Hello,

We sell hobby kits to home workshops and school clubs. We'd like to add a desktop three-axis CNC router for wood, plastics and engraving, about 200 a year. Buyers will put it together with hand tools.

It needs 400 x 300 x 90 mm of travel, with feeds of 1,000 mm/min across the table and 600 mm/min vertically. Cutting forces reach 20 N, and under that the cutter shouldn't give more than 0.3 mm or show play when it reverses. Work weighs up to 5 kg and is up to 50 mm thick.

It must stand on a 750 x 600 mm bench space, leads apart, under a shelf 600 mm up. One person has to carry it, so keep it below 16 kg. It will live in unheated garages, among wood dust.

Please design around parts we already stock. The cutting tool is a 230 V, 500 W trim-router motor of about 1.4 kg, with a 64 mm body standing 220 mm above its seat and a 43 mm neck, 16 mm long. The axis motors are NEMA 23 steppers, 52 mm long, 1.0 N m holding: 47.14 mm bolt square, 38.1 mm pilot, 6.35 mm shaft. Our separate 24 V control box has three drivers of 2.5 A and takes four-pole plugs. The tool's cord must never lie across the work.

We're a small woodworking shop with a metalwork corner. Our milling machine's table travels only 150 mm, and 200 a year won't pay for moulds or casting patterns. Parts for one kit, without the tool and the control box, should cost us no more than 350 euros.

Regards

# The design

## What 20 N at the cutter asks for

The forces are small, but they act far from the guides. At full depth the cutter is about 154 mm below the middle of whatever guides it across the table, so 20 N becomes a moment of 3.1 N m. Stiffness therefore sizes the guides. The vertical axis also lifts the tool and its holder, about 1.9 kg, so it needs 20 + 19 = 39 N.

## Moving the gantry, not the table

A 400 mm table that travels 400 mm sweeps 800 mm, which is over the 750 mm bench limit. I fix the table and let a gantry travel over it. The table is 534 mm long. Between its two 12 mm end plates runs a gantry foot of 106 mm, which leaves 534 - 24 - 106 = 404 mm. The same sum gives 408 - 106 = 302 mm across, and 197 - 24 - 81 = 92 mm vertically. The plates themselves are the end stops, a millimetre or more beyond the working travel.

The control box has three drivers, so the gantry gets one screw, not one at each side. The screw runs under the middle of the table, and its nut hangs from a cross member joining the gantry's feet. With the carriage 151 mm off centre, 20 N twists the gantry by 3 N m. Bearing blocks 67 mm apart take that as 45 N.

## Plywood for every plate

A 12 mm plywood table weighs 1.8 kg (534 x 400 x 12 mm at 0.7 g/cm³). In 8 mm aluminium it would weigh 4.6 kg, and it is far too long for the milling machine. Plywood suits the shop, the mass limit and the price. The frame is 12 mm sheet. The carriage walls, slide and motor mounts are mostly 9 mm.

Plates are routed flat, with rebates 2 or 3 mm deep that place the next piece, and wood screws hold them. Sheet thickness varies, so pieces that stand in closed housings end in tongues cut to 11 mm or 8.5 mm. The motor spacers need this, because the tongues line the motor up with its screw.

## Round shafts, and how thick

Profiled rails would be stiffer, but they cost more and want a flat metal bed. I use hardened round shafts with ball bushings whose wipers keep dust out.

Across the table, two 16 mm shafts stand 100 mm apart. The cutter's moment puts 41 N on the lower one and 21 N the other way on the upper. Over a 408 mm span, F L³ / 48 E I gives 0.085 and 0.043 mm, which the lever turns into 0.22 mm at the cutter. With 12 mm shafts it would be 3.2 times as much, about 0.7 mm. The same 16 mm shafts carry the gantry. The vertical shafts span only 173 mm, and at 10 mm they add about 0.01 mm at full depth.

Two parallel shafts in plywood won't match their bushings exactly. The far shaft of the base and of the vertical axis lies in a slot 0.9 mm longer than wide, and finds its own spacing.

Eight identical aluminium blocks carry the 16 mm bushings. Two saddles, 106 mm long, carry the 10 mm ones. All fit the small mill. Circlips on the bushings hold them, so no bushing is pressed and distorted.

## Screws against belts

A belt on a pulley of 40 mm a turn moves in full steps of 0.2 mm, and the tool would sink when the power goes. A ball screw would run more freely, but three of them press hard on the price and they don't lock. I take M12 x 1.75 steel screws with rolled threads.

At 1,000 mm/min they turn at 571 rpm, where I count on 0.3 N m from the motor. Less 0.04 N m for the nut's drag, and at 22 % efficiency, that gives roughly 210 N. The vertical axis needs 39 x 0.00175 / (2π x 0.22) + 0.04 = 0.09 N m. A full step is 0.00875 mm.

The nuts are turned from acetal. Each has six slit fingers that a garter spring closes on the thread. I estimate that this holds off play up to 40 N.

## One drive, three times

Each screw runs in two shielded 608 bearings. The one at the motor end takes thrust both ways: a lock nut clamps its inner ring, and a stainless retainer clamps its outer ring, which stands 0.2 mm proud of its pocket. The far journal slides in its bearing with 1.5 mm to spare, because plywood moves with the seasons.

The motor's plate stands 32 mm off on two plywood spacers. A bought helical coupling joins the shafts, whose ends stay 2.7 mm apart. The space between the plates leaves the set screw on the lead screw's side in reach; the other is tightened before the motor goes on.

## Holding the tool

The tool's neck sits in a slit plywood clamp, 12 mm thick, braced to its holder plate by two gussets. Wood shrinks, so a plain bolt would slacken. Two disc springs under the pinch nut put 550 N on it, which fades to nothing only after 0.6 mm of shrinkage. The 12 mm washers spread that to about 6 MPa.

## Leads

The tool's cord is clipped to the carriage top, to the gantry back at mid stroke, and to the back's far lower corner, with slack for each axis. The last clip turns it outward, so that it trails beside the table. The motor leads end in four-pole plugs. A terminal strip on the gantry side joins the cross axis motor's lead to its cable.

## Building and servicing it

Bushings go into their blocks first, and bearings into their plates. The carriage closes round its slide, the gantry round the carriage, and the base round the gantry. The lower carriage blocks and the far collars are tightened only after each axis has been run to its ends. Motors, couplings and tool come off from outside. To change a bushing of the cross axis the gantry must be opened, because its shafts are shut in between the sides. I accept that, since it saves four collars.

## Check against the brief

- Travel 400 x 300 x 90 mm: met, with 404 x 302 x 92 mm between stops.
- Feeds: 571 rpm and 343 rpm, with torque in hand by calculation. To be tested.
- Give of 0.3 mm at 20 N: missed by calculation, and to be tested once mended. The cross shafts alone take 0.22 mm, which leaves little for the other shafts, plywood, joints and bushings. A push straight down also bends the table by about 0.14 mm. The cross shafts, 116 mm behind the cutter, add 0.13 mm and the base shafts 0.04 mm, which makes 0.31 mm. Cross shafts of 20 mm would bring that to about 0.23 mm, and must be drawn.
- No play on reversal: missed as drawn. The sprung nuts can't take up the end play of a single 608, typically some hundredths of a millimetre. Each motor end needs a preloaded pair, then to be tested.
- Work 50 mm thick: met, with 57 mm under the carriage. A backing board under such work can be 6 mm thick at most.
- Work of 5 kg: carried, but the table sags up to about 0.35 mm under it (50 N at the middle of 510 mm, plywood at 7 GPa). Zero the cutter with the work in place.
- Bench space: met, at about 650 x 531 mm with the gantry fully forward.
- Shelf at 600 mm: met, at about 510 mm to the top of the tool's cord guard with the slide raised.
- Mass below 16 kg: my design figure is 12.5 kg, and a fuller sum of the pieces comes to about 14 kg. To be weighed.
- Garage and dust: wipers, shields and sprung or floating joints serve it. The shafts and screws are bare steel, which rusts there, so chromed shafts and plated screws must be specified. To be tested over a winter.
- Stocked tool, motors and plugs: met, with a 43 mm clamp bore, 38.15 mm motor seats, a 47.14 mm bolt square, 6.35 mm coupling bores and four poles.
- Small mill, no moulds: met. The saddles, at 106 mm, are the longest pieces milled over their whole length.
- Building with hand tools: to be tested. Most joints are screwed, but bearings, dowels and some shafts are pressed into tight seats.
- Cord clear of the work: to be tested over the full travel.
- 350 euros: not costed. The parts list must be priced before release. Plywood plates, rolled screws, turned nuts and repeated blocks serve it.

There are three more weak spots. The base shafts are held only at their ends. With the carriage at the side of the cross drive's motor, about 6.4 kg rests on one shaft and bends it some 0.25 mm at mid length, so fine work needs a backing board skimmed flat by the machine itself. With the cutter set 15.5 mm out of its collet, the tip stops 0.5 mm above the bare table, so cutting through needs that board too. And there are no encoders or limit switches: a lost step goes unnoticed until the part is wrong.

design.py (build123d, millimetres) builds the pieces and their assembly, and ends with product, the parts list, where each made piece names the folder of its shop programs. Its other words: bodies: what moves as one, the first standing still; joins: how the copies of a body hold; joints: a tree, each at 0 in the pose drawn; flexible: thin and springy; stops: copies that meet at the end of a range; couples: gears, screws, belts and cables; cables: drawn only; order: each copy with the way it comes from, and how far; show: about six seconds of the product at work; in_place: wound, tied or threaded where it sits; carries: the load of its use; yearly: how many are made in a year; spec: the ratings, loads, sizes and flows of such a product; drives: what moves each axis; tools: tool points with their payload. Part 1 of 3:

FILE: design.py
"""Plywood desktop CNC router: 400 x 300 x 90 travel, fixed table, travelling gantry, M12 lead screws."""
import math

from build123d import *


# The machine's Y axis runs along x, its X axis along y. Flat pieces lie on z = 0 with their routed face up.

# ---- Plywood and its joints
PLY, THIN = 12, 9
HOUSING, SHALLOW = 3, 2  # depth of housings and rebates in the frame, and in the small boxes
TONGUE_FIT, TONGUE_SPARE = 0.1, 0.5  # what stands in a closed housing ends in a tongue, cut thinner than the thinnest sheet
WOOD_PRESS, SHAFT_PRESS = 0.1, 0.08  # seats are this much under the bearings and the shafts that are pressed into them
DOG_BONE, DOG_BONE_IN = 3, 1  # corner reliefs of stopped housings
BIG, SMALL = 3.5, 3  # wood screws
BIG_LENGTH, LONG_LENGTH, SHORT_LENGTH = 30, 25, 20
WOOD_CLEAR = {BIG: 3.8, SMALL: 3.2}
PILOT = {BIG: 2.5, SMALL: 2.1}
PILOT_SPARE = 1
CLEAR = {3: 3.4, 4: 4.5}  # metric screws
PITCH = {3: 0.5, 4: 0.7, 5: 0.8, 8: 1.25, 12: 1.75}
M3_SCREW_LENGTH, M3_COUNTERBORE = 12, (6.5, 3.2)
DOWEL_D, DOWEL_LENGTH, DOWEL_IN, DOWEL_HOLE, DOWEL_PRESS = 4, 16, 7, 4.1, 0.02
THRUST_DOWEL_HOLE = DOWEL_D - WOOD_PRESS  # the dowels that pass a screw's thrust into plywood have no play
LEAD_IN = 0.5

# ---- Base
TABLE_LENGTH, TABLE_WIDTH, TABLE_TOP = 534, 400, 105
END_HEIGHT = TABLE_TOP - PLY + HOUSING
EAR_SPAN, EAR_HEIGHT = 444, 75
EAR_FILLET = 3.5  # inside corners of the outlines keep the cutter's round
TABLE_SCREW_Y = [118 * (k - 1.5) for k in range(4)]
SHAFT_D = 16
Y_SEAT = 16.05  # both Y shafts lie on the plywood
SIDE_FLOAT = 0.9  # the near Y and Z shafts are the datum; the far ones sit in slots so much longer than wide, and find their place sideways
SEAT_PLAY = 0.5  # behind each end of a shaft in a blind seat
Y_SHAFT_Y, Y_SHAFT_Z, Y_SCREW_Z = 187, 34, 53
COLLAR_D, COLLAR_T, COLLAR_BORE, COLLAR_CIRCLE, COLLAR_SET, COLLAR_SET_LENGTH = 34, 10, 16.03, 26, 5, 10
COLLAR_CLEAR, COLLAR_SCREW_LENGTH = 3.8, 19  # the holes let a collar be shifted 0.45 each way
COLLAR_HOLES = [(COLLAR_CIRCLE / 2 * math.cos(math.radians(a)), COLLAR_CIRCLE / 2 * math.sin(math.radians(a))) for a in (30, 150, 270)]
Y_SHAFT_LENGTH = TABLE_LENGTH + 2 * COLLAR_T

# ---- Gantry; lengths along the table count from the front of its foot
GANTRY_X = 385
GANTRY_INSIDE = 408
FOOT_LENGTH, FOOT_BOTTOM, FOOT_FRONT_TOP, FOOT_REAR_TOP = 106, 4, 112, 84
KNEE, HEEL = (65, 171), (145, 140)
GANTRY_TOP, GANTRY_LEAN, GANTRY_ROUND = 334, 8, 42
X_AXIS_X, X_SCREW_Z, X_SHAFT_PITCH = 120, 259, 100
X_SHAFT_Z = [X_SCREW_Z - X_SHAFT_PITCH / 2, X_SCREW_Z + X_SHAFT_PITCH / 2]
X_SEAT_DEPTH = 9  # the shafts are pressed into bored blind seats, and shut in between the sides
X_SHAFT_LENGTH = GANTRY_INSIDE + 2 * (X_SEAT_DEPTH - SEAT_PLAY)
BACK_LENGTH, BACK_HEIGHT = GANTRY_INSIDE + 2 * PLY, 168
BACK_Z = GANTRY_TOP - BACK_HEIGHT / 2
BACK_SCREW_Z = [48 * (k - 1.5) for k in range(4)]
BACK_CLIPS = [(180, 66), (-55, 45), (-190, -60)]  # pilots of the clips: the Z cable; the tool's cord at mid stroke, and where it leaves the gantry
CROSS_LENGTH, CROSS_TONGUE = GANTRY_INSIDE + 2 * HOUSING, 11
CROSS_SCREW_X = [25 * (k - 1.5) for k in range(4)]
Y_BLOCK_X = [FOOT_LENGTH / 2 + s * 33.5 for s in (-1, 1)]
TIE_HOLE, TIE_HOLE_AT = 4, (130, 137)
STRIP_AT, POLE_PITCH, STRIP_WIDTH, STRIP_BODY, STRIP_ENTRY = (92, 120), 8, 17, 7, 3.5  # the terminal strip of the X motor
POLES = [POLE_PITCH * (1.5 - k) for k in range(4)]
SIDE_CLIP = (85, 89)  # holds the cable that leaves the strip
STRIP_HOLES = [(-POLE_PITCH, 0), (POLE_PITCH, 0)]

# ---- Blocks for bushings and nuts
AXIS_HEIGHT = 17  # of a block's bore above its mounting face
BUSH_16, BUSH_10 = (16, 28, 37), (10, 19, 29)  # LM16UU and LM10UU: bore, outside, length
GROOVES_16, GROOVES_10 = (27, 1.6, 26.5), (18, 1.3, 22)  # their circlip grooves: diameter, width, length over both
CIRCLIP_28, CIRCLIP_19 = (1.5, 3.2, 4.7, 2), (1.2, 2.5, 3.9, 2)  # DIN 471: thickness, back, lug, eye
BUSH_FIT, CIRCLIP_PLAY = 0.02, 0.1  # a bushing slides into an H7 seat, and a circlip at each end keeps it there
BLOCK_WIDTH, BLOCK_FOOT, BLOCK_HUB, BLOCK_FILLET = 58, 8, 34, 4.5
BLOCK_LENGTH = GROOVES_16[2] - 2 * GROOVES_16[1] - CIRCLIP_PLAY
BLOCK_BOLT_ACROSS, BLOCK_BOLT_ALONG = 48, 15
BLOCK_BOLTS = [(s * BLOCK_BOLT_ACROSS / 2, t * BLOCK_BOLT_ALONG / 2) for s in (-1, 1) for t in (-1, 1)]  # across, along
NUT_BLOCK_WIDTH, NUT_BLOCK_HEIGHT, NUT_BLOCK_LENGTH, NUT_BLOCK_ACROSS = 40, 30, 25, 28
NUT_BLOCK_DOWELS = [(s * NUT_BLOCK_ACROSS / 2, 0) for s in (-1, 1)]  # across, along
NUT_BLOCK_BOLTS = [(across, t * 7) for across, _ in NUT_BLOCK_DOWELS for t in (-1, 1)]
M4_TAP_DEPTH, M4_HOLE_DEPTH, M3_TAP_DEPTH, M3_HOLE_DEPTH = 9.5, 11, 8.5, 10
DOWEL_SPARE = 0.5  # under a dowel in a blind hole
CROSS_Z = Y_SCREW_Z + AXIS_HEIGHT

# ---- Carriage; its y counts from its middle, its x from the Z screw, its z from its middle height
CARRIAGE_Y = -106
CARRIAGE_WIDTH, CARRIAGE_HEIGHT, CARRIAGE_BOTTOM = 106, 197, 162
CARRIAGE_FRONT, CARRIAGE_REAR = -23, 27
CARRIAGE_Z = CARRIAGE_BOTTOM + CARRIAGE_HEIGHT / 2
CARRIAGE_TOP = CARRIAGE_BOTTOM + CARRIAGE_HEIGHT
Z_AXIS_X = GANTRY_X + X_AXIS_X - AXIS_HEIGHT - CARRIAGE_REAR
BOX_WIDTH = CARRIAGE_WIDTH - 2 * (THIN - SHALLOW)
DECK_REAR = CARRIAGE_REAR - THIN + SHALLOW
DECK_Z = (CARRIAGE_HEIGHT - PLY) / 2
CHEEK_ROUND = 8
CHEEK_DECK_SCREW_X, CHEEK_BACK_SCREW_Z = [-15, 9], [-82, -17, 17, 82]
DECK_SCREW_Y = [-15, 15]
X_BLOCK_Y = [-28, 28]  # a key passes the Z shafts to every bolt
DECK_CLIP = (-3, 39)  # pilot of the clip that takes the tool's cord along with the carriage
Z_SHAFT_D, Z_SHAFT_Y, Z_SEAT_DEPTH = 10, 29, 7
Z_SHAFT_LENGTH = CARRIAGE_HEIGHT - 2 * (PLY - Z_SEAT_DEPTH + SEAT_PLAY)

# ---- Slide and tool holder
SLIDE_WIDTH, SLIDE_HEIGHT, SLIDE_BOTTOM = 110, 81, 211
SLIDE_Z = SLIDE_BOTTOM + SLIDE_HEIGHT / 2
SADDLE_AXIS, SADDLE_HEIGHT, SADDLE_FLANGE, SADDLE_FILLET, SADDLE_PITCH = 15, 28, 7, 2, 50
SADDLE_CLEAR = 1  # to each cheek: only the shafts guide the slide
SADDLE_BODY = CARRIAGE_WIDTH - 2 * (THIN + SADDLE_CLEAR)
SLIDE_REAR = Z_AXIS_X - SADDLE_AXIS
SADDLE_LENGTH = GROOVES_10[2] - 2 * GROOVES_10[1] - CIRCLIP_PLAY
SADDLE_Z = [s * SADDLE_PITCH / 2 for s in (-1, 1)]
SADDLE_SCREW_Y, HOLDER_BOLT_Y = 49, 15
HOLDER_DOWEL_Y, HOLDER_DOWEL_LENGTH, HOLDER_DOWEL_IN = 40, 20, 6  # pressed into the upper saddle, they locate slide plate and holder
HOLDER_DOWEL_DEPTH = HOLDER_DOWEL_LENGTH - HOLDER_DOWEL_IN - THIN + DOWEL_SPARE
HOLDER_REAR = SLIDE_REAR - THIN
HOLDER_BOTTOM = 176
HOLDER_HEIGHT = SLIDE_BOTTOM + SLIDE_HEIGHT - HOLDER_BOTTOM
TOOL_OFFSET = 48  # from the holder's rear face to the tool's axis
TOOL_X, TOOL_Z = HOLDER_REAR - TOOL_OFFSET, HOLDER_BOTTOM + PLY
NECK_D, NECK_LENGTH = 43, 16  # the 43 Euro neck of routers and drills
CLAMP_FRONT, CLAMP_REAR = -34, TOOL_OFFSET - THIN + SHALLOW
CLAMP_SLIT, PINCH_X, PINCH_LENGTH = 4, -28, 100
WASHER = (4.3, 12, 1)  # ISO 7093, which puts 6 MPa on the plywood: bore, outside, thickness
DISC_SPRING, DISC_FREE, DISC_FITTED = (4.2, 12, 0.6), 1, 0.7  # two in series keep 550 N on the pinch bolt, and follow 0.6 of shrinkage
CLAMP_SCREW_Y = [-22, 22]
GUSSET_LENGTH, GUSSET_HEIGHT, GUSSET_TIP, GUSSET_SWEEP = 65, 74, 13, 62
GUSSET_CLAMP_SCREWS, GUSSET_HOLDER_SCREWS = [23, 58], [29, 64]  # from the rear face, and from the bottom

# ---- Drive, the same on all three axes; its z runs outward from the face of the plate that carries it
SCREW_D, LEAD = 12, PITCH[12]
BEARING = (8, 22, 7)  # 608
BEARING_RING, BEARING_FREE, BEARING_RELIEF, PEEP_HOLE = 12.5, 17, 1.5, 5
BEARING_PROUD = 0.2  # the locating bearing stands out of its pocket, so that the retainer always clamps it
BEARING_POCKET = BEARING[2] - BEARING_PROUD
END_FLOAT, STEADY_D = 1.5, 7.98  # the far journal slides in its bearing as the frame moves
JOURNAL_D, JOURNAL_LENGTH, RELIEF_D, RELIEF_WIDTH, STUB_END = BEARING[0], 5.5, 6.2, 2, 18
PIN_D, PIN_END, PIN_FLAT, PIN_FLAT_LENGTH, THREAD_CHAMFER = 5.98, 24.5, 2.5, 6, 1
SPANNER_FLATS, SPANNER_Z, SPANNER_LENGTH = 10, -10, 8  # they hold the screw while its lock nut is tightened
Y_THREAD = TABLE_LENGTH - PLY - BEARING_POCKET - END_FLOAT
X_THREAD = GANTRY_INSIDE + PLY - BEARING_POCKET - END_FLOAT
Z_THREAD = CARRIAGE_HEIGHT - PLY - BEARING_POCKET - END_FLOAT
RETAINER_LENGTH, RETAINER_WIDTH, RETAINER_T, RETAINER_ROUND, RETAINER_BORE = 42, 30, 3, 6, 18
RETAINER_SCREW_LENGTH = 13
RETAINER_HOLES = [(0, -16.5), (0, 16.5)]
COUPLING_D, COUPLING_LENGTH, COUPLING_AT = 20, 25, 11.5
COUPLING_BORES, COUPLING_RELIEF, COUPLING_HUB = (6, 6.35), 7.5, 6.5
COUPLING_SET, COUPLING_SET_Z, COUPLING_SET_LENGTH = 4, (3.5, COUPLING_LENGTH - 3.5), 6
SLIT_WIDTH, SLIT_PITCH, SLIT_TURNS = 0.5, 2.2, 5
NUT_FLANGE_D, NUT_FLANGE_T, NUT_FLATS, NUT_SEAT, NUT_SPIGOT = 34, 5, 22, 18, (17.95, 12)
NUT_TAIL, NUT_FINGERS, NUT_SLIT, NUT_SLIT_DEPTH = (16, 13), 6, 2, 12
NUT_NECK, NUT_GROOVE, GARTER_D = (14.4, 4, 8), (14.8, 2, 15.5), 1.6  # grooves: diameter, width, height
NUT_HOLES = [(-13, 0), (13, 0)]
MOUNT_GAP = 32  # keeps the shaft ends apart in the coupling, and the flat of the motor's shaft under its set screw
MOUNT_SIZE, SPACER_WIDTH, SPACER_TONGUE = 62, 34, 8.5
SPACER_HEIGHT = MOUNT_GAP + 2 * SHALLOW
SPACER_Y = [s * (MOUNT_SIZE - THIN) / 2 for s in (-1, 1)]
SPACER_SCREW_X = [-11, 11]
SPACER_SCREWS = [(x, y) for y in SPACER_Y for x in SPACER_SCREW_X]
MOTOR_AT = MOUNT_GAP + THIN
CLIP_Y, CLIP_REACH, CLIP_T, CLIP_PILOT_DEPTH = 16, 8, 1.6, 9  # the cable clip on the edge of the Z motor's plate
TIE_SPAN = 14

# ---- NEMA 23 stepper: 56.4 frame, 47.14 bolt square, 38.1 pilot, 6.35 shaft
MOTOR_FRAME, MOTOR_BOLT_SQUARE, MOTOR_PILOT, MOTOR_SHAFT_D, MOTOR_SHAFT_LENGTH, MOTOR_FLAT = 56.4, 47.14, 38.1, 6.33, 20.6, 2.65
MOTOR_FLANGE, MOTOR_CAP, MOTOR_STACK, MOTOR_LENGTH = 5, 11, 29, 52
MOTOR_BOLTS = [(s * MOTOR_BOLT_SQUARE / 2, t * MOTOR_BOLT_SQUARE / 2) for s in (-1, 1) for t in (-1, 1)]
MOTOR_SEAT = 38.15  # bored; with the tongues of the spacers it holds the motor within 0.13 of the screw, and the coupling takes 0.2
MOTOR_BORE, MOTOR_SLOT, MOTOR_POLE, MOTOR_TIE_R, MOTOR_TIE_ANGLE = 35, (19.3, 24.5), 5, 28, 30
MOTOR_BEARING, MOTOR_BEARING_Z, MOTOR_LEAD_Z = (8, 19, 6), (0, 44.5), 44
CABLE_D, CORE_D, CORD_D = 5, 1.4, 6

# ---- Trim router; its z runs up from the face that sits on the clamp
TOOL_SIZE, TOOL_WALL, NOSE_HEIGHT, CAP_Z, TOOL_HEIGHT = 64, 3, 35, 205, 220
BRUSH_Z, SWITCH_Z, LOCK_Z, LOCK_ANGLE = 139, 82, 9, 135
DIAL_AT, DIAL_D, DIAL_T = (9, 0, 210), 26, 8
GUARD_AT, GUARD_BEND, GUARD_SWEEP, GUARD_HEADING = (-13, 10), 52, 55, 130
FIELD_Z, FIELD_LENGTH, FIELD_D, ARMATURE_D = 70, 42, 56, 32
NOSE_BEARING, NOSE_BEARING_Z, TAIL_BEARING_Z, BOARD_Z = (15, 32, 9), -12, 154, 164
CORD_CLAMP_Z, TERMINAL_TOP = 196, 183
CUTTER_D, CUTTER_LENGTH, CUTTER_TIP, COLLET_END = 6, 40, -45.5, -30

PX, NX, PY, NY, PZ, NZ = (1, 0, 0), (-1, 0, 0), (0, 1, 0), (0, -1, 0), (0, 0, 1), (0, 0, -1)
UP = (Align.CENTER, Align.CENTER, Align.MIN)


def at(origin, z=PZ, x=None):
    """A place whose z axis points along z."""
    return Location(Plane(origin, x_dir=x or (PY if z[0] else PX), z_dir=z))


def holes(points, d, level, depth=None, out=PZ):
    """Holes from a flat face at that level; through, if they have no depth."""
    with Locations(*[at((x, y, level), out) for x, y in points]):
        Hole(d / 2, depth)


def screw_holes(points, size):
    """Clearance holes for wood screws, countersunk on the underside."""
    with Locations(*[at((x, y, 0), NZ) for x, y in points]):
        CounterSinkHole(WOOD_CLEAR[size] / 2, size, counter_sink_angle=90)


def bores(mouths, d, depth):
    """Blind holes, each given by its mouth and the way that looks out of it."""
    with Locations(*[at(mouth, out) for mouth, out in mouths]):
        Hole(d / 2, depth)


def pilot_depth(length, passed):
    return length - passed + PILOT_SPARE


def rebates(fields, level, depth):
    """Fields (x0, y0, x1, y1) sunk into the face at that level."""
    for x0, y0, x1, y1 in fields:
        with Locations(((x0 + x1) / 2, (y0 + y1) / 2, level)):
            Box(x1 - x0, y1 - y0, 2 * depth, mode=Mode.SUBTRACT)


def shifted(points, centre):
    return [(centre[0] + x, centre[1] + y) for x, y in points]


def dog_bones(field):
    x0, y0, x1, y1 = field
    return [(x, y) for x in (x0 + DOG_BONE_IN, x1 - DOG_BONE_IN) for y in (y0 + DOG_BONE_IN, y1 - DOG_BONE_IN)]


def spacer_housings(centre):
    along, across, middle = (SPACER_WIDTH + TONGUE_FIT) / 2, (SPACER_TONGUE + TONGUE_FIT) / 2, (MOUNT_SIZE - SPACER_TONGUE) / 2
    return [(centre[0] - along, centre[1] + y - across, centre[0] + along, centre[1] + y + across) for y in (-middle, middle)]


def tongue_rebates(width, length, housing):
    """The fields that leave a tongue at both ends of a piece that lies along y."""
    return [(-width / 2, y, width / 2, y + housing + TONGUE_SPARE) for y in (-length / 2, length / 2 - housing - TONGUE_SPARE)]


def seats(points, d, level, depth=None, out=PZ):
    """Holes with a lead-in, for what is pushed or pressed into them."""
    with Locations(*[at((x, y, level), out) for x, y in points]):
        Hole(d / 2, depth)
        Cone(d / 2, d / 2 + LEAD_IN, LEAD_IN, align=(Align.CENTER, Align.CENTER, Align.MAX), mode=Mode.SUBTRACT)


def slot_seat(centre, d, along, level, depth, out=PZ):
    """A seat with a lead-in that leaves its shaft free along one way."""
    with BuildSketch(Plane(at((*centre, level), out, along))) as floor:
        SlotCenterToCenter(SIDE_FLOAT, d)
    with BuildSketch(Plane(at((*centre, level), out, along))) as mouth:
        SlotCenterToCenter(SIDE_FLOAT, d + 2 * LEAD_IN)
    extrude(floor.sketch, -depth, mode=Mode.SUBTRACT)
    extrude(mouth.sketch, -LEAD_IN, taper=45, mode=Mode.SUBTRACT)


def drive_seat(centre):
    """Pocket of the locating bearing, pilots of its retainer and housings of the motor spacers."""
    seats([centre], BEARING[1] - WOOD_PRESS, PLY, BEARING_POCKET)
    holes([centre], BEARING_FREE, PLY)
    holes(shifted(RETAINER_HOLES, centre), PILOT[SMALL], PLY)
    for field in spacer_housings(centre):
        rebates([field], PLY, SHALLOW)
        holes(dog_bones(field), DOG_BONE, PLY, SHALLOW)
    screw_holes(shifted(SPACER_SCREWS, centre), SMALL)


def steady_seat(centre):
    """Blind pocket of the bearing at a screw's far end, with room behind its inner ring."""
    seats([centre], BEARING[1] - WOOD_PRESS, PLY, BEARING[2])
    holes([centre], BEARING_FREE, PLY, BEARING[2] + BEARING_RELIEF)


def turned(profile):
    """The half section of a round piece, from (radius, height) corners."""
    with BuildSketch(Plane.XZ) as section:
        with BuildLine():
            Polyline(*profile, close=True)
        make_face()
    return section.sketch


def ring_profile(bore, outside, length, edge):
    r, big = bore / 2, outside / 2
    return [(r + edge, 0), (big - edge, 0), (big, edge), (big, length - edge), (big - edge, length), (r + edge, length), (r, length - edge), (r, edge)]


# ================================================================ Base
TABLE_REBATES = [(x - PLY / 2, -TABLE_WIDTH / 2, x + PLY / 2, TABLE_WIDTH / 2) for x in (-(TABLE_LENGTH - PLY) / 2, (TABLE_LENGTH - PLY) / 2)]
TABLE_SCREWS = [(s * (TABLE_LENGTH - PLY) / 2, y) for s in (-1, 1) for y in TABLE_SCREW_Y]
END_SHAFTS = [(s * Y_SHAFT_Y, Y_SHAFT_Z) for s in (-1, 1)]
END_COLLAR_PILOTS = [p for shaft in END_SHAFTS for p in shifted(COLLAR_HOLES, shaft)]
END_SCREW = (0, Y_SCREW_Z)
END_PILOTS = [((y, END_HEIGHT, PLY / 2), PY) for y in TABLE_SCREW_Y]
FRAME_PILOT_DEPTH = pilot_depth(BIG_LENGTH, PLY - HOUSING)


def make_table():
    with BuildPart() as table:
        Box(TABLE_LENGTH, TABLE_WIDTH, PLY, align=UP)
        rebates(TABLE_REBATES, PLY, HOUSING)
        screw_holes(TABLE_SCREWS, BIG)
    return table.part


def end_blank():
    with BuildPart() as plate:
        with BuildSketch():
            Rectangle(TABLE_WIDTH, END_HEIGHT, align=(Align.CENTER, Align.MIN))
            Rectangle(EAR_SPAN, EAR_HEIGHT, align=(Align.CENTER, Align.MIN))
        extrude(amount=PLY)
        fillet([e for e in plate.edges().filter_by(Axis.Z) if abs(abs(e.center().X) - TABLE_WIDTH / 2) < 1e-4 and e.center().Y < END_HEIGHT - 1], EAR_FILLET)
        seats(END_SHAFTS[:1], Y_SEAT, PLY)
        slot_seat(END_SHAFTS[1], Y_SEAT, PX, PLY, PLY)
        holes(END_COLLAR_PILOTS, PILOT[SMALL], PLY)
        bores(END_PILOTS, PILOT[BIG], FRAME_PILOT_DEPTH)
    return plate.part


def make_front_plate():
    blank = end_blank()
    with BuildPart() as plate:
        add(blank)
        steady_seat(END_SCREW)
        holes([END_SCREW], PEEP_HOLE, PLY)
    return plate.part


def make_rear_plate():
    blank = end_blank()
    with BuildPart() as plate:
        add(blank)
        drive_seat(END_SCREW)
    return plate.part


def guide_shaft(d, length):
    with BuildPart() as shaft:
        Cylinder(d / 2, length, align=UP)
        chamfer(shaft.edges().filter_by(GeomType.CIRCLE), LEAD_IN)
    return shaft.part


def make_y_shaft():
    return guide_shaft(SHAFT_D, Y_SHAFT_LENGTH)


def make_x_shaft():
    return guide_shaft(SHAFT_D, X_SHAFT_LENGTH)


def make_z_shaft():
    return guide_shaft(Z_SHAFT_D, Z_SHAFT_LENGTH)


def make_collar():
    with BuildPart() as collar:
        revolve(turned(ring_profile(COLLAR_BORE, COLLAR_D, COLLAR_T, LEAD_IN)), Axis.Z)
        holes(COLLAR_HOLES, COLLAR_CLEAR, COLLAR_T)
        bores([((0, COLLAR_D / 2, COLLAR_T / 2), PY)], COLLAR_SET, COLLAR_D / 2)  # tapped M5
    return collar.part


# ================================================================ Gantry
SIDE_SCREW = (X_AXIS_X, X_SCREW_Z)
SIDE_SHAFTS = [(X_AXIS_X, z) for z in X_SHAFT_Z]
SIDE_HOUSING = (0, CROSS_Z - TONGUE_FIT / 2, FOOT_LENGTH, CROSS_Z + CROSS_TONGUE + TONGUE_FIT / 2)
SIDE_CROSS_SCREWS = [(FOOT_LENGTH / 2 + x, CROSS_Z + PLY / 2) for x in CROSS_SCREW_X]
SIDE_BLOCK_BOLTS = [(x + along, Y_SHAFT_Z + across) for x in Y_BLOCK_X for across, along in BLOCK_BOLTS]
SIDE_DOWELS = [(x, Y_SHAFT_Z - BLOCK_BOLT_ACROSS / 2) for x in Y_BLOCK_X]
SIDE_PILOTS = [((HEEL[0], BACK_Z + z, PLY / 2), PX) for z in BACK_SCREW_Z]
BACK_REBATES = [(x - PLY / 2, -BACK_HEIGHT / 2, x + PLY / 2, BACK_HEIGHT / 2) for x in (-(BACK_LENGTH - PLY) / 2, (BACK_LENGTH - PLY) / 2)]
BACK_SCREWS = [(s * (BACK_LENGTH - PLY) / 2, z) for s in (-1, 1) for z in BACK_SCREW_Z]
CROSS_BOLTS, CROSS_DOWELS = ([(along, across) for across, along in points] for points in (NUT_BLOCK_BOLTS, NUT_BLOCK_DOWELS))
CROSS_REBATES = tongue_rebates(FOOT_LENGTH, CROSS_LENGTH, HOUSING)
CROSS_PILOTS = [((x, s * CROSS_LENGTH / 2, PLY / 2), (0, s, 0)) for s in (-1, 1) for x in CROSS_SCREW_X]


def side_blank():
    """A gantry side with its inner face up."""
    brow = (KNEE[0] + (GANTRY_TOP - KNEE[1]) * math.tan(math.radians(GANTRY_LEAN)), GANTRY_TOP)
    with BuildPart() as side:
        with BuildSketch() as outline:
            Polygon((0, FOOT_BOTTOM), (FOOT_LENGTH, FOOT_BOTTOM), (FOOT_LENGTH, FOOT_REAR_TOP), HEEL, (HEEL[0], GANTRY_TOP), brow, KNEE, (0, FOOT_FRONT_TOP), align=None)
            fillet(outline.vertices().sort_by_distance((*brow, 0))[0], GANTRY_ROUND)
            for corner in (KNEE, (FOOT_LENGTH, FOOT_REAR_TOP)):
                fillet(outline.vertices().sort_by_distance((*corner, 0))[0], EAR_FILLET)
        extrude(amount=PLY)
        rebates([SIDE_HOUSING], PLY, HOUSING)
        seats(SIDE_SHAFTS, SHAFT_D - SHAFT_PRESS, PLY, X_SEAT_DEPTH)
        screw_holes(SIDE_CROSS_SCREWS, BIG)
        holes(SIDE_BLOCK_BOLTS, CLEAR[4], PLY)
        holes(SIDE_DOWELS, DOWEL_HOLE, PLY)
        bores(SIDE_PILOTS, PILOT[BIG], FRAME_PILOT_DEPTH)
    return side.part


def make_far_side():
    blank = side_blank()
    with BuildPart() as side:
        add(blank)
        steady_seat(SIDE_SCREW)
    return side.part


def make_motor_side():
    blank = mirror(side_blank(), Plane.XY.offset(PLY / 2))
    with BuildPart() as side:
        add(blank)
        drive_seat(SIDE_SCREW)
        holes([TIE_HOLE_AT], TIE_HOLE, PLY)
        holes([*shifted(STRIP_HOLES, STRIP_AT), SIDE_CLIP], PILOT[SMALL], PLY)
    return side.part


def make_gantry_back():
    with BuildPart() as back:
        Box(BACK_LENGTH, BACK_HEIGHT, PLY, align=UP)
        rebates(BACK_REBATES, PLY, HOUSING)
        screw_holes(BACK_SCREWS, BIG)
        holes(BACK_CLIPS, PILOT[SMALL], 0, CLIP_PILOT_DEPTH, NZ)
    return back.part


def make_cross_member():
    with BuildPart() as member:
        Box(FOOT_LENGTH, CROSS_LENGTH, PLY, align=UP)
        rebates(CROSS_REBATES, PLY, PLY - CROSS_TONGUE)
        holes(CROSS_BOLTS, CLEAR[4], PLY)
        holes(CROSS_DOWELS, THRUST_DOWEL_HOLE, PLY)
        bores(CROSS_PILOTS, PILOT[BIG], FRAME_PILOT_DEPTH)
    return member.part


# ================================================================ Blocks: the bore runs along z, the mounting face looks toward -y
BLOCK_TAPS = [((across, -AXIS_HEIGHT, BLOCK_LENGTH / 2 + along), NY) for across, along in BLOCK_BOLTS]
BLOCK_DOWEL = ((BLOCK_BOLT_ACROSS / 2, -AXIS_HEIGHT, BLOCK_LENGTH / 2), NY)
NUT_BLOCK_TAPS, NUT_BLOCK_PINS = ([((across, -AXIS_HEIGHT, NUT_BLOCK_LENGTH / 2 + along), NY) for across, along in points] for points in (NUT_BLOCK_BOLTS, NUT_BLOCK_DOWELS))
SADDLE_BORES = [(-Z_SHAFT_Y, 0), (Z_SHAFT_Y, 0)]
SADDLE_M3, SADDLE_M4, SADDLE_PINS = ([((s * y, -SADDLE_AXIS, SADDLE_LENGTH / 2), NY) for s in (-1, 1)] for y in (SADDLE_SCREW_Y, HOLDER_BOLT_Y, HOLDER_DOWEL_Y))
ON_BASE = (Align.CENTER, Align.MIN)


def make_bush_block():
    with BuildPart() as block:
        with BuildSketch() as profile:
            Circle(BLOCK_HUB / 2)
            with Locations((0, -AXIS_HEIGHT)):
                Rectangle(BLOCK_HUB, AXIS_HEIGHT, align=ON_BASE)
                Rectangle(BLOCK_WIDTH, BLOCK_FOOT, align=ON_BASE)
            fillet([profile.vertices().sort_by_distance((s * BLOCK_HUB / 2, BLOCK_FOOT - AXIS_HEIGHT, 0))[0] for s in (-1, 1)], BLOCK_FILLET)
        extrude(amount=BLOCK_LENGTH)
        seats([(0, 0)], BUSH_16[1] + BUSH_FIT, BLOCK_LENGTH)
        bores(BLOCK_TAPS, 4, BLOCK_FOOT)  # tapped M4
        bores([BLOCK_DOWEL], DOWEL_D - DOWEL_PRESS, BLOCK_FOOT)
    return block.part


def make_nut_block():
    with BuildPart() as block:
        with BuildSketch():
            with Locations((0, -AXIS_HEIGHT)):
                Rectangle(NUT_BLOCK_WIDTH, NUT_BLOCK_HEIGHT, align=ON_BASE)
        extrude(amount=NUT_BLOCK_LENGTH)
        seats([(0, 0)], NUT_SEAT, NUT_BLOCK_LENGTH)
        holes(NUT_HOLES, 3, NUT_BLOCK_LENGTH, M3_HOLE_DEPTH)  # tapped M3
        bores(NUT_BLOCK_TAPS, 4, M4_HOLE_DEPTH)  # tapped M4
        bores(NUT_BLOCK_PINS, DOWEL_D - DOWEL_PRESS, DOWEL_IN + DOWEL_SPARE)
    return block.part


def make_saddle():
    with BuildPart() as saddle:
        with BuildSketch() as profile:
            with Locations((0, -SADDLE_AXIS)):
                Rectangle(SADDLE_BODY, SADDLE_HEIGHT, align=ON_BASE)
                Rectangle(CARRIAGE_WIDTH, SADDLE_FLANGE, align=ON_BASE)
            fillet([profile.vertices().sort_by_distance((s * SADDLE_BODY / 2, SADDLE_FLANGE - SADDLE_AXIS, 0))[0] for s in (-1, 1)], SADDLE_FILLET)
        extrude(amount=SADDLE_LENGTH)
        seats(SADDLE_BORES, BUSH_10[1] + BUSH_FIT, SADDLE_LENGTH)
        seats([(0, 0)], NUT_SEAT, SADDLE_LENGTH)
        holes(NUT_HOLES, 3, SADDLE_LENGTH, M3_HOLE_DEPTH)  # tapped M3
        bores(SADDLE_M3, 3, SADDLE_FLANGE)  # tapped M3
        bores(SADDLE_M4, 4, M4_HOLE_DEPTH)  # tapped M4
        bores(SADDLE_PINS, DOWEL_D - DOWEL_PRESS, HOLDER_DOWEL_IN + DOWEL_SPARE)
    return saddle.part


# ================================================================ Carriage
HALF_HEIGHT = CARRIAGE_HEIGHT / 2
CHEEK_REBATES = [(CARRIAGE_REAR - THIN, -HALF_HEIGHT, CARRIAGE_REAR, HALF_HEIGHT), *[(CARRIAGE_FRONT, z - PLY / 2, CARRIAGE_REAR, z + PLY / 2) for z in (-DECK_Z, DECK_Z)]]
CHEEK_SCREWS = [(x, s * DECK_Z) for s in (-1, 1) for x in CHEEK_DECK_SCREW_X] + [(CARRIAGE_REAR - THIN / 2, z) for z in CHEEK_BACK_SCREW_Z]
BOX_PILOT_DEPTH = pilot_depth(SHORT_LENGTH, THIN - SHALLOW)
PANEL_REBATES = [(-BOX_WIDTH / 2, z - PLY / 2, BOX_WIDTH / 2, z + PLY / 2) for z in (-DECK_Z, DECK_Z)]
PANEL_SCREWS = [(y, s * DECK_Z) for s in (-1, 1) for y in DECK_SCREW_Y]
PANEL_BLOCKS = [(y, z - CARRIAGE_Z) for z in X_SHAFT_Z for y in X_BLOCK_Y]
PANEL_BLOCK_BOLTS = [(y + along, z + across) for y, z in PANEL_BLOCKS for across, along in BLOCK_BOLTS]
LOWER_DOWELS, UPPER_DOWELS = ([(y, z - CARRIAGE_Z - BLOCK_BOLT_ACROSS / 2) for y in X_BLOCK_Y] for z in X_SHAFT_Z)
PANEL_NUT_BOLTS, PANEL_NUT_DOWELS = (shifted(points, (0, X_SCREW_Z - CARRIAGE_Z)) for points in (CROSS_BOLTS, CROSS_DOWELS))
PANEL_PILOTS = [((s * BOX_WIDTH / 2, z, THIN / 2), (s, 0, 0)) for s in (-1, 1) for z in CHEEK_BACK_SCREW_Z]
DECK_SHAFTS, DECK_SEAT = [(0, -Z_SHAFT_Y), (0, Z_SHAFT_Y)], Z_SHAFT_D - SHAFT_PRESS
DECK_PILOTS = [((x, s * BOX_WIDTH / 2, PLY / 2), (0, s, 0)) for s in (-1, 1) for x in CHEEK_DECK_SCREW_X] + [((DECK_REAR, y, PLY / 2), PX) for y in DECK_SCREW_Y]


def make_cheek():
    """Alike above and below its middle, so that one piece serves both sides."""
    with BuildPart() as cheek:
        with BuildSketch():
            with Locations((CARRIAGE_FRONT, 0)):
                Rectangle(CARRIAGE_REAR - CARRIAGE_FRONT, CARRIAGE_HEIGHT, align=(Align.MIN, Align.CENTER))
                RectangleRounded(-2 * CARRIAGE_FRONT, CARRIAGE_HEIGHT - 2 * PLY, CHEEK_ROUND, mode=Mode.SUBTRACT)
        extrude(amount=THIN)
        rebates(CHEEK_REBATES, THIN, SHALLOW)
        screw_holes(CHEEK_SCREWS, SMALL)
    return cheek.part


def make_carriage_back():
    with BuildPart() as back:
        Box(BOX_WIDTH, CARRIAGE_HEIGHT, THIN, align=UP)
        rebates(PANEL_REBATES, THIN, SHALLOW)
        screw_holes(PANEL_SCREWS, SMALL)
        holes(PANEL_BLOCK_BOLTS + PANEL_NUT_BOLTS, CLEAR[4], THIN)
        holes(PANEL_NUT_DOWELS, THRUST_DOWEL_HOLE, THIN)
        holes(UPPER_DOWELS, DOWEL_HOLE, THIN)
        holes(LOWER_DOWELS, CLEAR[4], THIN)  # the lower blocks find their shaft before they are bolted tight
        bores(PANEL_PILOTS, PILOT[SMALL], BOX_PILOT_DEPTH)
    return back.part


def deck_blank():
    with BuildPart() as deck:
        with Locations((CARRIAGE_FRONT, 0)):
            Box(DECK_REAR - CARRIAGE_FRONT, BOX_WIDTH, PLY, align=(Align.MIN, Align.CENTER, Align.MIN))
        bores(DECK_PILOTS, PILOT[SMALL], BOX_PILOT_DEPTH)
    return deck.part


def make_carriage_top():
    blank = deck_blank()
    with BuildPart() as top:
        add(blank)
        seats(DECK_SHAFTS[:1], DECK_SEAT, 0, Z_SEAT_DEPTH, NZ)
        slot_seat(DECK_SHAFTS[1], DECK_SEAT, PY, 0, Z_SEAT_DEPTH, NZ)
        drive_seat((0, 0))
        holes([DECK_CLIP], PILOT[SMALL], PLY, CLIP_PILOT_DEPTH)
    return top.part


def make_carriage_bottom():
    blank = deck_blank()
    with BuildPart() as bottom:
        add(blank)
        seats(DECK_SHAFTS[:1], DECK_SEAT, PLY, Z_SEAT_DEPTH)
        slot_seat(DECK_SHAFTS[1], DECK_SEAT, PY, PLY, Z_SEAT_DEPTH)
        steady_seat((0, 0))
    return bottom.part


# ================================================================ Slide and tool holder
SLIDE_SCREWS = [(s * SADDLE_SCREW_Y, z) for z in SADDLE_Z for s in (-1, 1)]
SLIDE_BOLTS = [(s * HOLDER_BOLT_Y, z) for z in SADDLE_Z for s in (-1, 1)]
SLIDE_DOWELS = [(s * HOLDER_DOWEL_Y, SADDLE_Z[1]) for s in (-1, 1)]
HOLDER_BOLTS, HOLDER_DOWELS = (shifted(points, (0, SLIDE_Z - HOLDER_BOTTOM)) for points in (SLIDE_BOLTS, SLIDE_DOWELS))
HOLDER_REBATE = (-BOX_WIDTH / 2, 0, BOX_WIDTH / 2, PLY)
HOLDER_SCREWS = [(y, PLY / 2) for y in CLAMP_SCREW_Y]
HOLDER_PILOTS = [((s * BOX_WIDTH / 2, z, THIN / 2), (s, 0, 0)) for s in (-1, 1) for z in GUSSET_HOLDER_SCREWS]
CLAMP_SIDE_PILOTS = [((TOOL_OFFSET - x, s * BOX_WIDTH / 2, PLY / 2), (0, s, 0)) for s in (-1, 1) for x in GUSSET_CLAMP_SCREWS]
CLAMP_REAR_PILOTS = [((CLAMP_REAR, y, PLY / 2), PX) for y in CLAMP_SCREW_Y]
CLAMP_REAR_DEPTH = pilot_depth(LONG_LENGTH, THIN - SHALLOW)
PINCH_MOUTHS = [((PINCH_X, s * BOX_WIDTH / 2, PLY / 2), (0, s, 0)) for s in (-1, 1)]
GUSSET_REBATES = [(-GUSSET_LENGTH, 0, 0, PLY), (-THIN, 0, 0, GUSSET_HEIGHT)]
GUSSET_SCREWS = [(-x, PLY / 2) for x in GUSSET_CLAMP_SCREWS] + [(-THIN / 2, z) for z in GUSSET_HOLDER_SCREWS]


def make_slide_plate():
    with BuildPart() as plate:
        Box(SLIDE_WIDTH, SLIDE_HEIGHT, THIN, align=UP)
        with Locations(*[(y, z, THIN) for y, z in SLIDE_SCREWS]):
            CounterBoreHole(CLEAR[3] / 2, M3_COUNTERBORE[0] / 2, M3_COUNTERBORE[1])  # the lower saddle finds its shafts before it is screwed tight
        holes(SLIDE_BOLTS, CLEAR[4], THIN)
        holes(SLIDE_DOWELS, THRUST_DOWEL_HOLE, THIN)
    return plate.part


def make_holder_plate():
    with BuildPart() as plate:
        Box(BOX_WIDTH, HOLDER_HEIGHT, THIN, align=(Align.CENTER, Align.MIN, Align.MIN))
        rebates([HOLDER_REBATE], THIN, SHALLOW)
        screw_holes(HOLDER_SCREWS, SMALL)
        holes(HOLDER_BOLTS, CLEAR[4], THIN)
        holes(HOLDER_DOWELS, DOWEL_HOLE, 0, HOLDER_DOWEL_DEPTH, NZ)
        bores(HOLDER_PILOTS, PILOT[SMALL], BOX_PILOT_DEPTH)
    return plate.part


def make_tool_clamp():
    with BuildPart() as clamp:
        with BuildSketch():
            with Locations((CLAMP_FRONT, 0)):
                Rectangle(CLAMP_REAR - CLAMP_FRONT, BOX_WIDTH, align=(Align.MIN, Align.CENTER))
            Rectangle(-CLAMP_FRONT, CLAMP_SLIT, align=(Align.MAX, Align.CENTER), mode=Mode.SUBTRACT)
        extrude(amount=PLY)
        seats([(0, 0)], NECK_D, PLY)
        bores(PINCH_MOUTHS, CLEAR[4], BOX_WIDTH / 2)
        bores(CLAMP_SIDE_PILOTS, PILOT[SMALL], BOX_PILOT_DEPTH)
        bores(CLAMP_REAR_PILOTS, PILOT[SMALL], CLAMP_REAR_DEPTH)
    return clamp.part


def make_far_gusset():
    with BuildPart() as gusset:
        with BuildSketch():
            with BuildLine():
                edge = Polyline((-GUSSET_LENGTH, GUSSET_TIP), (-GUSSET_LENGTH, 0), (0, 0), (0, GUSSET_HEIGHT), (-GUSSET_TIP, GUSSET_HEIGHT))
                RadiusArc(edge @ 1, edge @ 0, GUSSET_SWEEP)
            make_face()
        extrude(amount=THIN, dir=PZ)
        rebates(GUSSET_REBATES, THIN, SHALLOW)
        screw_holes(GUSSET_SCREWS, SMALL)
    return gusset.part


def make_near_gusset():
    far = make_far_gusset()
    with BuildPart() as gusset:
        add(far)
        mirror(about=Plane.YZ, mode=Mode.REPLACE)
    return gusset.part


# ================================================================ Drive
SPACER_MOUTHS = [((x, s * SPACER_HEIGHT / 2, THIN / 2), (0, s, 0)) for s in (-1, 1) for x in SPACER_SCREW_X]
SPACER_REBATES = tongue_rebates(SPACER_WIDTH, SPACER_HEIGHT, SHALLOW)
MOUNT_DOG_BONES = [(x, y) for field in spacer_housings((0, 0)) for x, y in dog_bones(field) if abs(y) < SPACER_Y[1]]
CLIP_PILOT = [((MOUNT_SIZE / 2, CLIP_Y, THIN / 2), PX)]


def lead_screw(thread):
    """M12 between two 608 journals, with spanner flats, an M8 stub for the lock nut and a flatted pin for the coupling. Threads are drawn plain."""
    r, journal, tail = SCREW_D / 2, JOURNAL_D / 2, -thread - END_FLOAT - BEARING[2]
    with BuildPart() as screw:
        revolve(turned([(0, tail), (STEADY_D / 2 - LEAD_IN, tail), (STEADY_D / 2, tail + LEAD_IN), (STEADY_D / 2, -thread), (r - THREAD_CHAMFER, -thread), (r, -thread + THREAD_CHAMFER),
                        (r, -THREAD_CHAMFER), (r - THREAD_CHAMFER, 0), (journal, 0), (journal, JOURNAL_LENGTH), (RELIEF_D / 2, JOURNAL_LENGTH), (RELIEF_D / 2, JOURNAL_LENGTH + RELIEF_WIDTH),
                        (journal, JOURNAL_LENGTH + RELIEF_WIDTH), (journal, STUB_END - THREAD_CHAMFER), (PIN_D / 2, STUB_END),
                        (PIN_D / 2, PIN_END - LEAD_IN), (PIN_D / 2 - LEAD_IN, PIN_END), (0, PIN_END)]), Axis.Z)
        with Locations((PIN_FLAT, 0, PIN_END)):
            Box(PIN_D, PIN_D, PIN_FLAT_LENGTH, align=(Align.MIN, Align.CENTER, Align.MAX), mode=Mode.SUBTRACT)
        with Locations(*[(s * (SPANNER_FLATS + SCREW_D) / 2, 0, SPANNER_Z) for s in (-1, 1)]):
            Box(SCREW_D, SCREW_D, SPANNER_LENGTH, mode=Mode.SUBTRACT)
    return screw.part


def make_y_screw():
    return lead_screw(Y_THREAD)


def make_x_screw():
    return lead_screw(X_THREAD)


def make_z_screw():
    return lead_screw(Z_THREAD)


def make_drive_nut():
    """Flanged M12 nut. A garter spring of 5 N bends six necked fingers into the thread, and holds off backlash up to 40 N."""
    top, spigot, tail = NUT_FLANGE_T + NUT_TAIL[1], NUT_SPIGOT[0] / 2, NUT_TAIL[0] / 2
    with BuildPart() as nut:
        revolve(turned([(SCREW_D / 2, -NUT_SPIGOT[1]), (spigot - LEAD_IN, -NUT_SPIGOT[1]), (spigot, LEAD_IN - NUT_SPIGOT[1]), (spigot, 0), (NUT_FLANGE_D / 2, 0),
                        (NUT_FLANGE_D / 2, NUT_FLANGE_T), (tail, NUT_FLANGE_T), (tail, top - LEAD_IN), (tail - LEAD_IN, top), (SCREW_D / 2, top)]), Axis.Z)
        for d, width, z in (NUT_NECK, NUT_GROOVE):
            revolve(turned([(d / 2, z - width / 2), (tail, z - width / 2), (tail, z + width / 2), (d / 2, z + width / 2)]), Axis.Z, mode=Mode.SUBTRACT)
        Box(NUT_FLANGE_D, NUT_FLATS, 2 * top, mode=Mode.INTERSECT)
        holes(NUT_HOLES, CLEAR[3], NUT_FLANGE_T)
        with Locations((0, 0, top)):
            with PolarLocations(tail, NUT_FINGERS, start_angle=90):
                Box(tail, NUT_SLIT, 2 * NUT_SLIT_DEPTH, mode=Mode.SUBTRACT)
    return nut.part


def make_retainer():
    with BuildPart() as retainer:
        with BuildSketch():
            RectangleRounded(RETAINER_WIDTH, RETAINER_LENGTH, RETAINER_ROUND)
        extrude(amount=RETAINER_T)
        holes([(0, 0)], RETAINER_BORE, RETAINER_T)
        holes(RETAINER_HOLES, CLEAR[3], RETAINER_T)
    return retainer.part


def make_motor_spacer():
    with BuildPart() as spacer:
        Box(SPACER_WIDTH, SPACER_HEIGHT, THIN, align=UP)
        rebates(SPACER_REBATES, THIN, THIN - SPACER_TONGUE)
        bores(SPACER_MOUTHS, PILOT[SMALL], SPACER_HEIGHT / 2)
    return spacer.part


def make_motor_plate():
    """Takes a NEMA 23 flange on its underside."""
    with BuildPart() as plate:
        Box(MOUNT_SIZE, MOUNT_SIZE, THIN, align=UP)
        seats([(0, 0)], MOTOR_SEAT, 0, out=NZ)
        holes(MOTOR_BOLTS, CLEAR[4], THIN)
        rebates(spacer_housings((0, 0)), THIN, SHALLOW)
        holes(MOUNT_DOG_BONES, DOG_BONE, THIN, SHALLOW)
        screw_holes(SPACER_SCREWS, SMALL)
        bores(CLIP_PILOT, PILOT[SMALL], CLIP_PILOT_DEPTH)
    return plate.part


# ================================================================ Bought: the stepper motor
def motor_section():
    """The frame, with its corners cut back and scalloped for the flange bolts."""
    with BuildSketch() as section:
        Rectangle(MOTOR_FRAME, MOTOR_FRAME)
        chamfer(section.vertices(), 11)
        with Locations(*MOTOR_BOLTS):
            Circle(5, mode=Mode.SUBTRACT)
        with PolarLocations(MOTOR_TIE_R, 4, MOTOR_TIE_ANGLE):
            Circle(1.5, mode=Mode.SUBTRACT)
    return section.sketch


def make_motor_front_cap():
    section = motor_section()
    with BuildPart() as cap:
        extrude(section, MOTOR_CAP)
        with BuildSketch():
            RectangleRounded(MOTOR_FRAME, MOTOR_FRAME, 4)
        extrude(amount=MOTOR_FLANGE)
        with BuildSketch():
            Circle(MOTOR_PILOT / 2)
        extrude(amount=-1.6)
        holes(MOTOR_BOLTS, 5, MOTOR_FLANGE)
        holes([(0, 0)], 2 * MOTOR_SLOT[1], MOTOR_CAP, MOTOR_CAP - MOTOR_BEARING[2])
        holes([(0, 0)], MOTOR_BEARING[1], MOTOR_CAP, MOTOR_CAP)
        holes([(0, 0)], 9, MOTOR_CAP)
    return cap.part


def make_motor_stator():
    section = motor_section()
    with BuildSketch() as slots:
        Circle(MOTOR_SLOT[1])
        Circle(MOTOR_SLOT[0], mode=Mode.SUBTRACT)
        with PolarLocations(MOTOR_SLOT[0], 8):
            Rectangle(14, MOTOR_POLE, mode=Mode.SUBTRACT)
        with PolarLocations(MOTOR_BORE / 2 + 1, 8, 22.5):
            Rectangle(4, 2)
        Circle(MOTOR_BORE / 2)
    with BuildPart() as stator:
        extrude(section, MOTOR_STACK)
        extrude(slots.sketch, MOTOR_STACK, mode=Mode.SUBTRACT)
    return stator.part


def make_motor_winding():
    """Eight coils, and the ring that links them to the leads."""
    with BuildPart() as winding:
        with PolarLocations(21.5, 8):
            with Locations((0, 0, MOTOR_STACK / 2)):
                Box(3.5, 12, MOTOR_STACK + 7)
                Box(3.5, MOTOR_POLE, MOTOR_STACK, mode=Mode.SUBTRACT)
        with BuildSketch(Plane.XY.offset(MOTOR_STACK + 3)):
            Circle(23)
            Circle(20.5, mode=Mode.SUBTRACT)
        extrude(amount=2)
    return winding.part


def make_motor_rear_cap():
    section, length, foot = motor_section(), MOTOR_LENGTH - MOTOR_CAP - MOTOR_STACK, MOTOR_CAP + MOTOR_STACK
    with BuildPart() as cap:
        extrude(section, length)
        chamfer(cap.faces().sort_by(Axis.Z)[-1].outer_wire().edges(), 0.8)
        holes([(0, 0)], 2 * MOTOR_SLOT[1], 0, 7, NZ)
        holes([(0, 0)], MOTOR_BEARING[1], 0, MOTOR_BEARING_Z[1] + MOTOR_BEARING[2] - foot, NZ)
        holes([(0, 0)], 9, length)
        with Locations((0, 0, length)):
            with PolarLocations(MOTOR_TIE_R, 4, MOTOR_TIE_ANGLE):
                Hole(2.7, 2.5)
        bores([((MOTOR_FRAME / 2, 0, MOTOR_LEAD_Z - foot), PX)], CABLE_D + 0.4, 6)
    return cap.part


def make_motor_tie_screw():
    with BuildPart() as screw:
        revolve(turned([(0, -43), (1.5, -43), (1.5, 0), (2.6, 0), (2.6, 1.5), (1.8, 2.2), (0, 2.2)]), Axis.Z)
        cross_recess(3, 2.2)
    return screw.part


def make_motor_bearing():
    with BuildPart() as bearing:
        revolve(turned(ring_profile(MOTOR_BEARING[0] + 0.06, *MOTOR_BEARING[1:], 0.3)), Axis.Z)
    return bearing.part


def make_motor_rotor():
    """Two cores of 50 teeth, half a tooth apart, on either side of the magnet."""
    r, core, end = MOTOR_BORE / 2 - 0.2, 12, MOTOR_BEARING_Z[1] + MOTOR_BEARING[2]
    with BuildPart() as rotor:
        revolve(turned([(0, -MOTOR_SHAFT_LENGTH), (MOTOR_SHAFT_D / 2 - LEAD_IN, -MOTOR_SHAFT_LENGTH), (MOTOR_SHAFT_D / 2, LEAD_IN - MOTOR_SHAFT_LENGTH), (MOTOR_SHAFT_D / 2, 0), (4, 0), (4, 6.1), (5, 6.1),
                        (5, MOTOR_CAP + 1), (15, MOTOR_CAP + 1), (15, MOTOR_CAP + MOTOR_STACK - 1), (5, MOTOR_CAP + MOTOR_STACK - 1), (5, MOTOR_BEARING_Z[1] - 0.1), (4, MOTOR_BEARING_Z[1] - 0.1), (4, end), (0, end)]), Axis.Z)
        for z, turn in ((MOTOR_CAP + 1, 0), (MOTOR_CAP + MOTOR_STACK - 1 - core, 3.6)):
            with BuildSketch(Plane.XY.offset(z)):
                Circle(r)
                with PolarLocations(r, 50, turn):
                    Circle(0.6, mode=Mode.SUBTRACT)
            extrude(amount=core)
        with Locations((MOTOR_FLAT, 0, -MOTOR_SHAFT_LENGTH)):
            Box(2, 8, 15, align=(Align.MIN, Align.CENTER, Align.MIN), mode=Mode.SUBTRACT)
    return rotor.part

# ================================================================ Bought: the trim router
def make_tool_nose():
    with BuildPart() as nose:
        for z0, z1, size, corner in ((0, 25, TOOL_SIZE, 11), (25, 28, TOOL_SIZE - 5, 13), (28, NOSE_HEIGHT, TOOL_SIZE, 15)):
            with BuildSketch(Plane.XY.offset(z0)):
                RectangleRounded(size, size, corner)
            extrude(amount=z1 - z0)
        with BuildSketch():
            Circle(NECK_D / 2)
        extrude(amount=-NECK_LENGTH)
        chamfer(nose.edges().sort_by(Axis.Z)[0], 1)
        holes([(0, 0)], 54, NOSE_HEIGHT, NOSE_HEIGHT - 4)
        holes([(0, 0)], NOSE_BEARING[1], 4, 4 - NOSE_BEARING_Z)
        holes([(0, 0)], 18, 4)
        with BuildSketch(Plane.XZ):  # outlets of the cooling air
            with Locations((-9, 11), (12, 11)):
                RectangleRounded(17, 12, 2)
        extrude(amount=TOOL_SIZE, both=True, mode=Mode.SUBTRACT)
        with Locations(Rot(0, 0, LOCK_ANGLE) * at((40, 0, LOCK_Z), PX)):
            Hole(3, 20)
    return nose.part


def tool_shell(inset):
    """Square with round corners at the nose, and round from the field up."""
    size = TOOL_SIZE - 2 * inset
    with BuildPart() as shell:
        for z, corner in ((NOSE_HEIGHT, 15), (45, 17), (55, 24), (65, 29), (FIELD_Z + 5, 30)):
            with BuildSketch(Plane.XY.offset(z)):
                RectangleRounded(size, size, corner - inset)
        loft()
        extrude(shell.faces().sort_by(Axis.Z)[-1], CAP_Z - FIELD_Z - 5)
    return shell.part


def make_tool_housing():
    outside, room, r = tool_shell(0), tool_shell(TOOL_WALL), TOOL_SIZE / 2
    with BuildPart() as housing:
        add(outside)
        with BuildSketch(Plane.YZ.offset(-r + 6)):  # the rim round the switch
            with Locations((0, SWITCH_Z + 3)):
                SlotOverall(54, 24, rotation=90)
        extrude(amount=-7.5, taper=8)
        add(room, mode=Mode.SUBTRACT)
        with BuildSketch(Plane.XZ):  # brush holders
            with Locations((0, BRUSH_Z)):
                Circle(11)
        extrude(amount=r + 3, both=True)
        with Locations((0, 0, BRUSH_Z)):
            Box(24, 26, 24, mode=Mode.SUBTRACT)
            Box(6, 2 * r + 8, 9, mode=Mode.SUBTRACT)
        bores([((0, s * (r + 3), BRUSH_Z), (0, s, 0)) for s in (-1, 1)], 15, 6)
        with Locations((0, 0, TAIL_BEARING_Z)):  # the bridge that carries the rear bearing
            Box(TOOL_SIZE - 4, 12, 10, align=UP)
            Cylinder(14, 10, align=UP)
        holes([(0, 0)], BEARING[1], TAIL_BEARING_Z, BEARING[2], NZ)
        holes([(0, 0)], 12, TAIL_BEARING_Z + 10, 10)
        with Locations((0, 0, FIELD_Z + 6)):  # ribs that centre the field
            with PolarLocations(FIELD_D / 2, 4, 45):
                Box(3, 4, FIELD_LENGTH - 6, align=(Align.MIN, Align.CENTER, Align.MIN))
        with Locations((-r, 0, SWITCH_Z)):
            Box(8, 6, 20, mode=Mode.SUBTRACT)
    return housing.part


def make_tool_cap():
    height = TOOL_HEIGHT - CAP_Z
    with BuildPart() as cap:
        with BuildSketch():
            RectangleRounded(TOOL_SIZE, TOOL_SIZE, 30)
        extrude(amount=height)
        fillet(cap.edges().group_by(Axis.Z)[-1], 4)
        chamfer(cap.edges().group_by(Axis.Z)[0], 0.6)
        with BuildSketch():
            RectangleRounded(TOOL_SIZE - 2 * TOOL_WALL, TOOL_SIZE - 2 * TOOL_WALL, 30 - TOOL_WALL)
        extrude(amount=height - TOOL_WALL, mode=Mode.SUBTRACT)
        with BuildSketch(Plane.XY.offset(height)):
            with Locations(GUARD_AT):
                Circle(5.5)
            with Locations(DIAL_AT[:2]):
                RectangleRounded(DIAL_D + 1, DIAL_T + 2, 2)
            with Locations(*[(x, -17) for x in (-12, -6, 0, 6, 12)], *[(x, 17) for x in (0, 6, 12)]):  # inlets of the cooling air
                SlotOverall(12, 2.5, rotation=90)
        extrude(amount=-TOOL_WALL, mode=Mode.SUBTRACT)
    return cap.part


def make_tool_field():
    with BuildPart() as field:
        with BuildSketch():
            Circle(FIELD_D / 2)
            Circle(23, mode=Mode.SUBTRACT)
            Rectangle(48, 20)
            Circle(ARMATURE_D / 2 + 0.5, mode=Mode.SUBTRACT)
        extrude(amount=FIELD_LENGTH)
    return field.part


def make_tool_field_coil():
    with BuildPart() as coil:
        with BuildSketch(Plane.YZ.offset(14.5)):
            with Locations((0, FIELD_LENGTH / 2)):
                RectangleRounded(28, FIELD_LENGTH + 16, 7)
                Rectangle(20, FIELD_LENGTH, mode=Mode.SUBTRACT)
        extrude(amount=7)
        Cylinder(23, 3 * FIELD_LENGTH, mode=Mode.INTERSECT)
        Cylinder(ARMATURE_D / 2 + 1, 3 * FIELD_LENGTH, mode=Mode.SUBTRACT)
    return coil.part


def make_tool_armature():
    """Spindle with its collet seat, lock hub, fan, wound core and commutator."""
    r, top, seat = ARMATURE_D / 2, FIELD_Z + FIELD_LENGTH, NOSE_BEARING_Z + NOSE_BEARING[2]
    with BuildPart() as armature:
        revolve(turned([(4.5, COLLET_END + 3), (6, COLLET_END + 3), (6, -NECK_LENGTH), (7.5, -NECK_LENGTH), (7.5, seat + 0.1), (9.5, seat + 0.1), (9.5, 14), (5, 14), (5, 28), (26, 30), (26, 32), (5, 32),
                        (5, FIELD_Z - 14), (r - 3, FIELD_Z - 9), (r - 1, FIELD_Z), (r, FIELD_Z), (r, top), (r - 1, top), (r - 3, top + 9), (7, top + 15), (7, BRUSH_Z - 9), (11, BRUSH_Z - 9), (11, BRUSH_Z + 9),
                        (5, BRUSH_Z + 9), (5, TAIL_BEARING_Z - 0.1), (4, TAIL_BEARING_Z - 0.1), (4, TAIL_BEARING_Z + BEARING[2]), (0, TAIL_BEARING_Z + BEARING[2]),
                        (0, CUTTER_TIP + CUTTER_LENGTH), (3.7, CUTTER_TIP + CUTTER_LENGTH), (3.7, COLLET_END + 8)]), Axis.Z)
        with Locations((0, 0, 20)):
            with PolarLocations(18, 12):
                Box(14, 1.2, 11, align=UP)
        with Locations((0, 0, FIELD_Z)):
            with PolarLocations(r, 12):
                Box(3, 1.5, FIELD_LENGTH, align=UP, mode=Mode.SUBTRACT)
        with Locations(*[Rot(0, 0, LOCK_ANGLE + turn) * at((9.5, 0, LOCK_Z), PX) for turn in (0, 180)]):
            Hole(2.2, 4)
    return armature.part


def make_tool_nose_bearing():
    with BuildPart() as bearing:
        revolve(turned(ring_profile(NOSE_BEARING[0] + 0.06, *NOSE_BEARING[1:], 0.3)), Axis.Z)
    return bearing.part


def make_tool_tail_bearing():
    with BuildPart() as bearing:
        revolve(turned(ring_profile(BEARING[0] + 0.06, *BEARING[1:], 0.3)), Axis.Z)
    return bearing.part


def make_collet_nut():
    with BuildPart() as nut:
        with BuildSketch():
            RegularPolygon(8.5, 6, major_radius=False)
        extrude(amount=12)
        revolve(turned([(3.7, 0), (7, 0), (10, 3), (10, 10.5), (8.5, 12), (6, 12), (6, 2), (4.5, 2)]), Axis.Z, mode=Mode.INTERSECT)
    return nut.part


def make_collet():
    """Four springy jaws, which the nut drives into the spindle's cone and closes on the shank."""
    r = CUTTER_D / 2 - 0.02
    with BuildPart() as collet:
        revolve(turned([(r, 0), (3.7, 0), (4.5, 2), (4.5, 3), (3.7, 8), (3.7, 20), (r + 0.1, 20), (r + 0.1, 10), (r, 10)]), Axis.Z)
        for turn in (0, 90):
            Box(10, 0.6, 15, rotation=(0, 0, turn), align=UP, mode=Mode.SUBTRACT)
    return collet.part
